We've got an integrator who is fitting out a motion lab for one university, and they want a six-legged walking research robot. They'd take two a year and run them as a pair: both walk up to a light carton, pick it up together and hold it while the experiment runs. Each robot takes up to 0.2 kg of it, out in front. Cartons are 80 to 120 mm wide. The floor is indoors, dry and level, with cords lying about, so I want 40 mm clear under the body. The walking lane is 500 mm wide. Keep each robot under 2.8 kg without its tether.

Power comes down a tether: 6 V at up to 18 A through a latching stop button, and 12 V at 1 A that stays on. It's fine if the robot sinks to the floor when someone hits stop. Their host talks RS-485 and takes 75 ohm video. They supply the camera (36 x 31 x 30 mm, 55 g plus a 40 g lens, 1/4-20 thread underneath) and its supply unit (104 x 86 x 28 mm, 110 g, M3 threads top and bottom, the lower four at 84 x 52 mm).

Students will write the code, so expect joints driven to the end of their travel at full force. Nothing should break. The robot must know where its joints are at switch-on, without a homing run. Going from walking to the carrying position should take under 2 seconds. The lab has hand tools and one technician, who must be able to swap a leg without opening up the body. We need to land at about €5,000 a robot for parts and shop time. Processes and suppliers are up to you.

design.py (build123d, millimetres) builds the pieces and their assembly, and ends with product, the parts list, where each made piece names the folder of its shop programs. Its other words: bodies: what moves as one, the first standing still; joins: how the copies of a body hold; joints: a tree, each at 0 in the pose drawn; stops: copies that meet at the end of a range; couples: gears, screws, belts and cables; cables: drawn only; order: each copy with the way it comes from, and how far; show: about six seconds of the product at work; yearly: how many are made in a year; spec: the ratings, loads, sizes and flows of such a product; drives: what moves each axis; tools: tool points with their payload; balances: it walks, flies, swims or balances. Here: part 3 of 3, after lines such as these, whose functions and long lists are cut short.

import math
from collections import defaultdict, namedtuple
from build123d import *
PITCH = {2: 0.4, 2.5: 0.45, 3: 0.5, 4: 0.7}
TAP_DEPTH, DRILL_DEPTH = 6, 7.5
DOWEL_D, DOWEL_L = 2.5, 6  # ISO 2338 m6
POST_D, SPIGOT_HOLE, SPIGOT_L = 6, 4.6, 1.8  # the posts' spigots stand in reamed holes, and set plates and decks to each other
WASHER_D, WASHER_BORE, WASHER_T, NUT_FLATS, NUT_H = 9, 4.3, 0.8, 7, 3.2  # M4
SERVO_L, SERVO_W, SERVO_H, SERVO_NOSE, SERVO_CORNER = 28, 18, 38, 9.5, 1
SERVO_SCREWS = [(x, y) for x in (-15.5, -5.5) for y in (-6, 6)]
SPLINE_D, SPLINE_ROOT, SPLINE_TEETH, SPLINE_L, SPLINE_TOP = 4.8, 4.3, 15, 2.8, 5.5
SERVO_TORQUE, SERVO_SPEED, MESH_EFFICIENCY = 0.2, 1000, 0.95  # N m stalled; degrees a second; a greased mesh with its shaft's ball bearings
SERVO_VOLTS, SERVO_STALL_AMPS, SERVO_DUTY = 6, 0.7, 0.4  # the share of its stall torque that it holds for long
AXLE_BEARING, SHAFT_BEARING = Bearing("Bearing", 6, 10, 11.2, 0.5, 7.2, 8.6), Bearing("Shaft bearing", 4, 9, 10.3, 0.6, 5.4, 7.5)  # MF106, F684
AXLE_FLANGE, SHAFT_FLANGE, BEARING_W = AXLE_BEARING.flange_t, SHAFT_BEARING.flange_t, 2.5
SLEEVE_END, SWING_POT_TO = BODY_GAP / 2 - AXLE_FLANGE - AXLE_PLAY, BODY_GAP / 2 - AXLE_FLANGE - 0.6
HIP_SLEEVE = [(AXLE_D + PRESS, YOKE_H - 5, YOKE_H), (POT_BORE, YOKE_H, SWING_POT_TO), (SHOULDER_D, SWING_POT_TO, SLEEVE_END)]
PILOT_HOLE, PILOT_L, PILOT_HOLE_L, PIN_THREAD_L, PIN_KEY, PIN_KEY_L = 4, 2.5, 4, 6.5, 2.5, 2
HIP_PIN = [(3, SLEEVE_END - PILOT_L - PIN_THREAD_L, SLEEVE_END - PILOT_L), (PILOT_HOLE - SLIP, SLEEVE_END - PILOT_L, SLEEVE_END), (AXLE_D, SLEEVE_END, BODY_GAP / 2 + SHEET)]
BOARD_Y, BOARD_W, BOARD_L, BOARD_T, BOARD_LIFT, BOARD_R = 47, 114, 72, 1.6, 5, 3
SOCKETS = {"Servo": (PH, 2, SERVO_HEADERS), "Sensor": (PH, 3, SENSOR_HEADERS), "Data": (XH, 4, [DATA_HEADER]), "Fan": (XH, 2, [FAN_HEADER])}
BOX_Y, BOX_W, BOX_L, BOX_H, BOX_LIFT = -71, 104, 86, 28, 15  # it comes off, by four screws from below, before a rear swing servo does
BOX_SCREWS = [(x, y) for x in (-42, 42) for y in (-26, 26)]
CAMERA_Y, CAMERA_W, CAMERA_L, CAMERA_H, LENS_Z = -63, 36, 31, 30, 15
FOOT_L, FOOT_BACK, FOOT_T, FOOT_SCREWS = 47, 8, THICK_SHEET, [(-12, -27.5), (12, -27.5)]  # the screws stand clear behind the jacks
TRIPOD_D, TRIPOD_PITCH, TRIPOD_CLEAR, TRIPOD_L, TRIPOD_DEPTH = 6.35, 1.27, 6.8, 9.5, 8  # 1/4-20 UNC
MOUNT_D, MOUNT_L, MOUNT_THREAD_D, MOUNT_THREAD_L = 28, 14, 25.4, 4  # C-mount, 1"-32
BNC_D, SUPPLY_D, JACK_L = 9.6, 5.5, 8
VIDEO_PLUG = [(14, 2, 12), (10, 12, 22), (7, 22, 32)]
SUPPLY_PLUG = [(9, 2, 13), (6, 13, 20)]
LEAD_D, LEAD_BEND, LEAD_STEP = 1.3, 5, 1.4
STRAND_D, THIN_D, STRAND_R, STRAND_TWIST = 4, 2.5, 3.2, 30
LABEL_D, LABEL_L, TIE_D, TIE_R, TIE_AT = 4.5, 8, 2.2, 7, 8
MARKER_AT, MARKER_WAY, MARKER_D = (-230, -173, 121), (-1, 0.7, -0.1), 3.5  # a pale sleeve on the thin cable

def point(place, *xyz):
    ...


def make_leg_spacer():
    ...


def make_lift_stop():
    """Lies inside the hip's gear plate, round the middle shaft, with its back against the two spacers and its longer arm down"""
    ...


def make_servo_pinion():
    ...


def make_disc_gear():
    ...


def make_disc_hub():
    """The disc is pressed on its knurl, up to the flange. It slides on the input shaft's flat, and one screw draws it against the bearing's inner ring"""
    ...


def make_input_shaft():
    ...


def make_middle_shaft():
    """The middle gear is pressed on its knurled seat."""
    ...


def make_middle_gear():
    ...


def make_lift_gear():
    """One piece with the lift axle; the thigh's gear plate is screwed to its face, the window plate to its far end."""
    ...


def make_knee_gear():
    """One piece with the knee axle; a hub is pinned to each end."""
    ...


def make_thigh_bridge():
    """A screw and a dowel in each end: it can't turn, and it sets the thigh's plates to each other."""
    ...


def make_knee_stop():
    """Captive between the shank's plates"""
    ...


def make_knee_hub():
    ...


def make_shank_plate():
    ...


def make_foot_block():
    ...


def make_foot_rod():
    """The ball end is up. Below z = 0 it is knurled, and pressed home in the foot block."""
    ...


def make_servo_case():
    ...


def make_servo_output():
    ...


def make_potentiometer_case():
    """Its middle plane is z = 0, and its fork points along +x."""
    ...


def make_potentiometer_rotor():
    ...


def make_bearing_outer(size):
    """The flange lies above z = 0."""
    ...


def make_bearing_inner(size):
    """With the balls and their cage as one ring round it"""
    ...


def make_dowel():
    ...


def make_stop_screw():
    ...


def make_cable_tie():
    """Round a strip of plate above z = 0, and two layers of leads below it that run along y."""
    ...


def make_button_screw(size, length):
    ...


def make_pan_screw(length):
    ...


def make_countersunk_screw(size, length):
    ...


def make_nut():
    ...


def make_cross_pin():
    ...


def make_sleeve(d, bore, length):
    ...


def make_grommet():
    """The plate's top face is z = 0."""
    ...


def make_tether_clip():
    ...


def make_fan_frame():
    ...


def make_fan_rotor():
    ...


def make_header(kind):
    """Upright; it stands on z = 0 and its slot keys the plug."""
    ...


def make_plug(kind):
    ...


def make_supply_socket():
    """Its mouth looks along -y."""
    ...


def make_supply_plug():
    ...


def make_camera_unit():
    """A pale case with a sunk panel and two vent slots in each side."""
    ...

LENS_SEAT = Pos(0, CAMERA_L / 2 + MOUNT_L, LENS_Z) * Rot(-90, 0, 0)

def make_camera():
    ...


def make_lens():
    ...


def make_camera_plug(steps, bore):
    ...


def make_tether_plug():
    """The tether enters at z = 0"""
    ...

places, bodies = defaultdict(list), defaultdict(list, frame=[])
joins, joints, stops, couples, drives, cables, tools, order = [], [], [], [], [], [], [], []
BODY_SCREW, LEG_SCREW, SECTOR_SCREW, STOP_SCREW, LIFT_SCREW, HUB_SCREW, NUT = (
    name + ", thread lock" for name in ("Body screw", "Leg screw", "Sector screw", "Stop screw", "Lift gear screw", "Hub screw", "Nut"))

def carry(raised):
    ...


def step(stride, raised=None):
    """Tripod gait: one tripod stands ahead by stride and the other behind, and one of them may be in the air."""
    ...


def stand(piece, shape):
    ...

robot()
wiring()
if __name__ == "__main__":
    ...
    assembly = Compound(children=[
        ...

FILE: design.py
        *stand("Leg spacer", make_leg_spacer()),  # Leg spacer
        *stand("Lift stop", make_lift_stop()),  # Lift stop
        *stand("Knee stop", make_knee_stop()),  # Knee stop
        *stand("Servo pinion", make_servo_pinion()),  # Servo pinion
        *stand("Disc gear", make_disc_gear()),  # Disc gear
        *stand("Disc hub", make_disc_hub()),  # Disc hub
        *stand("Input shaft", make_input_shaft()),  # Input shaft
        *stand("Middle shaft", make_middle_shaft()),  # Middle shaft
        *stand("Middle gear", make_middle_gear()),  # Middle gear
        *stand("Lift gear", make_lift_gear()),  # Lift gear
        *stand("Knee gear", make_knee_gear()),  # Knee gear
        *stand("Thigh bridge", make_thigh_bridge()),  # Thigh bridge
        *stand("Knee hub", make_knee_hub()),  # Knee hub
        *stand("Shank plate", make_shank_plate()),  # Shank plate
        *stand("Foot block", make_foot_block()),  # Foot block
        *stand("Foot rod", make_foot_rod()),  # Foot rod
        *stand("Servo case", make_servo_case()),  # Servo case
        *stand("Servo output", make_servo_output()),  # Servo output
        *stand("Potentiometer case", make_potentiometer_case()),  # Potentiometer case
        *stand("Potentiometer rotor", make_potentiometer_rotor()),  # Potentiometer rotor
        *stand("Dowel", make_dowel()),  # Dowel
        *stand("Cable tie", make_cable_tie()),  # Cable tie
        *stand("Cross pin", make_cross_pin()),  # Cross pin
        *stand(NUT, make_nut()),  # Nut, thread lock
        *stand("Washer", make_sleeve(WASHER_D, WASHER_BORE, WASHER_T)),  # Washer
        *stand("Grommet", make_grommet()),  # Grommet
        *stand("Tether clip", make_tether_clip()),  # Tether clip
        *stand("Fan frame", make_fan_frame()),  # Fan frame
        *stand("Fan rotor", make_fan_rotor()),  # Fan rotor
        *stand("Camera", make_camera()),  # Camera
        *stand("Lens", make_lens()),  # Lens
        *stand("Bearing outer ring", make_bearing_outer(AXLE_BEARING)),  # Bearing outer ring
        *stand("Bearing inner ring", make_bearing_inner(AXLE_BEARING)),  # Bearing inner ring
        *stand("Shaft bearing outer ring", make_bearing_outer(SHAFT_BEARING)),  # Shaft bearing outer ring
        *stand("Shaft bearing inner ring", make_bearing_inner(SHAFT_BEARING)),  # Shaft bearing inner ring
        *stand("Camera supply unit", make_camera_unit()),  # Camera supply unit
        *stand("Video plug", make_camera_plug(VIDEO_PLUG, BNC_D)),  # Video plug
        *stand("Camera supply plug", make_camera_plug(SUPPLY_PLUG, SUPPLY_D)),  # Camera supply plug
        *stand("Tether plug", make_tether_plug()),  # Tether plug
        *stand("Lead label", make_sleeve(LABEL_D, LEAD_D + 0.1, LABEL_L)),  # Lead label
        *stand("Cable marker", make_sleeve(MARKER_D, THIN_D + 0.1, LABEL_L)),  # Cable marker
        *stand("Supply socket", make_supply_socket()),  # Supply socket
        *stand("Supply plug", make_supply_plug()),  # Supply plug
        *stand("Servo socket", make_header("Servo")),  # Servo socket
        *stand("Servo plug", make_plug("Servo")),  # Servo plug
        *stand("Sensor socket", make_header("Sensor")),  # Sensor socket
        *stand("Sensor plug", make_plug("Sensor")),  # Sensor plug
        *stand("Data socket", make_header("Data")),  # Data socket
        *stand("Data plug", make_plug("Data")),  # Data plug
        *stand("Fan socket", make_header("Fan")),  # Fan socket
        *stand("Fan plug", make_plug("Fan")),  # Fan plug
        *stand("Board spacer", make_sleeve(POST_D, 3.2, BOARD_LIFT)),  # Board spacer
        *stand("Unit spacer", make_sleeve(POST_D, 3.2, BOX_LIFT)),  # Unit spacer
        *stand(LEG_SCREW, make_button_screw(2.5, 6)),  # Leg screw, thread lock
        *stand(SECTOR_SCREW, make_button_screw(2.5, 8)),  # Sector screw, thread lock
        *stand(STOP_SCREW, make_stop_screw()),  # Stop screw, thread lock
        *stand("Servo screw", make_pan_screw(6)),  # Servo screw
        *stand(HUB_SCREW, make_pan_screw(6)),  # Hub screw, thread lock
        *stand(LIFT_SCREW, make_countersunk_screw(2, 6)),  # Lift gear screw, thread lock
        *stand(BODY_SCREW, make_button_screw(3, 6)),  # Body screw, thread lock
        *stand("Foot screw", make_button_screw(3, 8)),  # Foot screw
        *stand("Board screw", make_button_screw(3, 12)),  # Board screw
        *stand("Fan screw", make_button_screw(4, 16)),  # Fan screw
        *stand("Clip screw", make_button_screw(4, 10)),  # Clip screw
        *stand("Unit screw", make_button_screw(3, 25)),  # Unit screw
        *stand("Camera screw", make_countersunk_screw(TRIPOD_D, TRIPOD_L)),  # Camera screw
    ])


def made(name, material, finish):
    return {"folder": name.lower().replace(" ", "_"), "material": material, "finish": finish}


def thread(d, pitch, start, end, male=False):
    return {"male": male, "d": d, "pitch": pitch, "from": list(start), "to": list(end)}


def bought(name, material, finish, grams, **more):
    return {"bought": name, "material": material, "finish": finish, "grams": grams, **more}


SERVO = f"DC gear motor {SERVO_L} x {SERVO_W} x {SERVO_H}, face mounting 4 x M2, splined shaft, metal gears, {SERVO_VOLTS} V, {SERVO_TORQUE} N m, {SERVO_STALL_AMPS} A stalled"
POTENTIOMETER = "hollow-shaft potentiometer 10k, conductive plastic, 340 degrees, D bore 8"
FAN = "axial fan 50 x 50 x 10 with brushless motor, 12 V 1.2 W, 18 m3/h"
MADE = {
    ("aluminium 6061-T6", "aluminium"): ("Upper plate", "Lower plate", "Front deck", "Deck", "Body post", "Deck post", "Frame post", "Window frame", "Camera foot",
                                         "Hip gear plate", "Hip window plate", "Thigh gear plate", "Thigh window plate", "Leg spacer", "Lift stop",
                                         "Thigh bridge", "Knee hub", "Shank plate", "Foot block"),
    ("aluminium 7075-T6", "aluminium"): ("Hip yoke", "Hip sleeve", "Disc hub", "Knee stop", "Foot rod"),
    ("aluminium 7075-T6", "grey anodised"): ("Knee gear",),
    ("aluminium 7075-T6", "black anodised"): ("Swing sector",),
    ("stainless steel 303", "stainless steel"): ("Hip pin",),
    ("alloy steel 42CrMo4", "steel"): ("Swing pinion", "Input shaft", "Middle shaft", "Middle gear", "Lift gear"),
    ("alloy steel 42CrMo4", "blackened steel"): ("Servo pinion",),
    ("acetal (POM)", "white plastic"): ("Disc gear",),
    ("FR4", "#3a2a18 plastic"): ("Pulse board",),
}
SCREWS = {LEG_SCREW: "ISO7380 M2.5x6", SECTOR_SCREW: "ISO7380 M2.5x8", STOP_SCREW: "ISO4762 M4x6", "Servo screw": "ISO7045 M2x6", HUB_SCREW: "ISO7045 M2x6",
          LIFT_SCREW: "ISO10642 M2x6", BODY_SCREW: "ISO7380 M3x6", "Foot screw": "ISO7380 M3x8", "Board screw": "ISO7380 M3x12", "Unit screw": "ISO7380 M3x25",
          "Fan screw": "ISO7380 M4x16", "Clip screw": "ISO7380 M4x10", "Washer": "ISO7089 M4", NUT: "ISO4032 M4"}
pieces = {name: made(name, *stock) for stock, names in MADE.items() for name in names}
pieces["Hip pin"]["threads"] = [thread(3, PITCH[3], (0, 0, HIP_PIN[0][2]), (0, 0, HIP_PIN[0][1]), True)]
pieces["Hip sleeve"]["threads"] = [thread(3, PITCH[3], (0, 0, SLEEVE_END - PILOT_HOLE_L), (0, 0, HIP_SLEEVE[0][1]))]
pieces |= {name: {"bought": size, "finish": "blackened steel"} for name, size in SCREWS.items()}
pieces |= {f"{kind} {part}": bought(f"JST {series.name} {count}-pin {part}, keyed, {series.amps} A", "PA6", "black plastic", round(0.04 * series.pitch * count, 2))
           for kind, (series, count, _) in SOCKETS.items() for part in ("socket", "plug")}
pieces |= {f"{size.name} {ring} ring": bought(f"flanged ball bearing {code}, {size.bore} x {size.d} x {BEARING_W}", "bearing steel 100Cr6", "steel", grams)
           for size, code in ((AXLE_BEARING, "MF106"), (SHAFT_BEARING, "F684")) for ring, grams in (("outer", 0.35), ("inner", 0.3))}
pieces |= {
    "Servo case": bought(SERVO, "PA6-GF30", "black plastic", 23, threads=[thread(2, PITCH[2], (x, y, 0), (x, y, -TAP_DEPTH)) for x, y in SERVO_SCREWS]),
    "Servo output": bought(SERVO, "steel", "steel", 0.55, threads=[thread(2, PITCH[2], (0, 0, SPLINE_TOP), (0, 0, 0.5))]),
    "Potentiometer case": bought(POTENTIOMETER, "PBT-GF30", "black plastic", 1.4),
    "Potentiometer rotor": bought(POTENTIOMETER, "PBT-GF30", "black plastic", 0.3),
    "Dowel": {"bought": f"ISO2338 {DOWEL_D}x{DOWEL_L}", "finish": "steel"},
    "Cable tie": bought("cable tie 1.8 x 71, nylon, 36 N", "PA6", "black plastic", 0.06, flexible=True),
    "Cross pin": bought("slotted spring pin ISO 8752 2 x 16, heavy duty, 2.82 kN", "spring steel", "blackened steel", 0.24, flexible=True),
    "Board spacer": bought("aluminium round spacer M3 x 5, plain, outside 6", "aluminium", "aluminium", 0.3),
    "Unit spacer": bought("aluminium round spacer M3 x 15, plain, outside 6", "aluminium", "aluminium", 0.8),
    "Grommet": bought("rubber grommet for a 12 mm hole, 12 x 8, 2 mm panel", "rubber", "black rubber", 0.95, flexible=True),
    "Tether clip": bought("nylon P-clip 8 mm, 10 wide, M4, black", "PA6", "black plastic", 0.75, flexible=True),
    "Supply socket": bought("XT60PW board socket, 2 poles, keyed, 30 A", "PA6", "black plastic", 4),
    "Supply plug": bought("XT60 plug, 2 poles, keyed, 4 mm2, 30 A", "PA6", "black plastic", 3.5),
    "Fan frame": bought(FAN, "PBT-GF30", "black plastic", 13.9),
    "Fan rotor": bought(FAN, "PBT-GF30", "dark grey plastic", 9.6),
    "Camera supply unit": bought("camera supply unit 12 V, 5 W, with two leads", "aluminium", "#e4e1d8 paint", 110,
                                 threads=[thread(3, PITCH[3], (x, y, 0), (x, y, 10)) for x, y in BOX_SCREWS]
                                 + [thread(3, PITCH[3], (x, y + CAMERA_Y - BOX_Y, BOX_H), (x, y + CAMERA_Y - BOX_Y, BOX_H - 7)) for x, y in FOOT_SCREWS]),
    "Camera": bought("CCD video camera, C-mount, 2 W", "aluminium", "#26262a paint", 55,
                     threads=[thread(TRIPOD_D, TRIPOD_PITCH, (0, 0, 0), (0, 0, TRIPOD_DEPTH)),
                              thread(MOUNT_THREAD_D, 25.4 / 32, point(LENS_SEAT, 0, 0, 0), point(LENS_SEAT, 0, 0, -MOUNT_THREAD_L - 2))]),
    "Camera screw": bought("countersunk tripod screw 1/4-20 x 3/8", "steel", "blackened steel", 2.9,
                           threads=[thread(TRIPOD_D, TRIPOD_PITCH, (0, 0, -3), (0, 0, -TRIPOD_L), True)]),
    "Lens": bought("C-mount lens 8 mm", "aluminium", "black paint", 40, threads=[thread(MOUNT_THREAD_D, 25.4 / 32, (0, 0, 0), (0, 0, -MOUNT_THREAD_L), True)]),
    "Tether plug": bought("circular plug, keyed, 2 x 25 A, 6 x 2 A and a 75 ohm coax contact", "PA6", "black plastic", 20),
    "Lead label": bought("cable marker sleeve, white", "PVC", "white plastic", 0.15),
    "Cable marker": bought("cable marker sleeve for 2.5 mm, white", "PVC", "white plastic", 0.05),
    "Video plug": bought("BNC plug, 75 ohm", "brass", "chrome", 10),
    "Camera supply plug": bought("round supply plug, keyed, 12 V 1 A", "brass", "chrome", 4),
}

product = {
    "name": "Six-legged walking research robot",
    "yearly": 2,
    "pieces": pieces,
    "bodies": bodies,
    "joins": joins,
    "joints": joints,
    "stops": stops,
    "couples": couples,
    "drives": drives,
    "tools": tools,
    "balances": True,
    # Rails, both from the bench through the tether plug:
    #   6 V, 18 A, through a fuse and a latching stop button: two 4 mm2 cores to the board's XT60, then planes to 18 bridges. Each bridge has a
    #     0.75 A resettable fuse of its own and limits its motor to the stall current, on a 2 A plug and lead.
    #   12 V, 1 A, left on by the stop button: with the RS-485 pair in the data cable to the board (3.3 V logic, fan socket), and by a thin lead to the camera supply unit.
    # Each motor has a two-wire lead to its bridge's socket. Each joint's potentiometer has a three-wire lead to a 12-bit input (0.08 degrees a step), on a fused 3.3 V.
    # The controller closes the 18 loops, lets go of a joint that is blocked, and sends angles and the 6 V rail's state back to the host.
    # The fan has two wires to its socket. The camera takes 12 V from its supply unit and sends video down the 75 ohm coax. There are no brakes.
    "cables": cables,
    "order": order,
    "show": [{"move": step(0), "seconds": 1.8},
             *[{"move": step(stride, raised), "seconds": 0.3} for stride, raised in [(10, None), (0, -1), (-10, None), (0, 1)] * 2],
             {"move": carry(0), "seconds": 1.8}, {"move": carry(1), "seconds": 0.6}],
    "spec": {"grams": 2200, "volts": SERVO_VOLTS, "watts": 40},
}
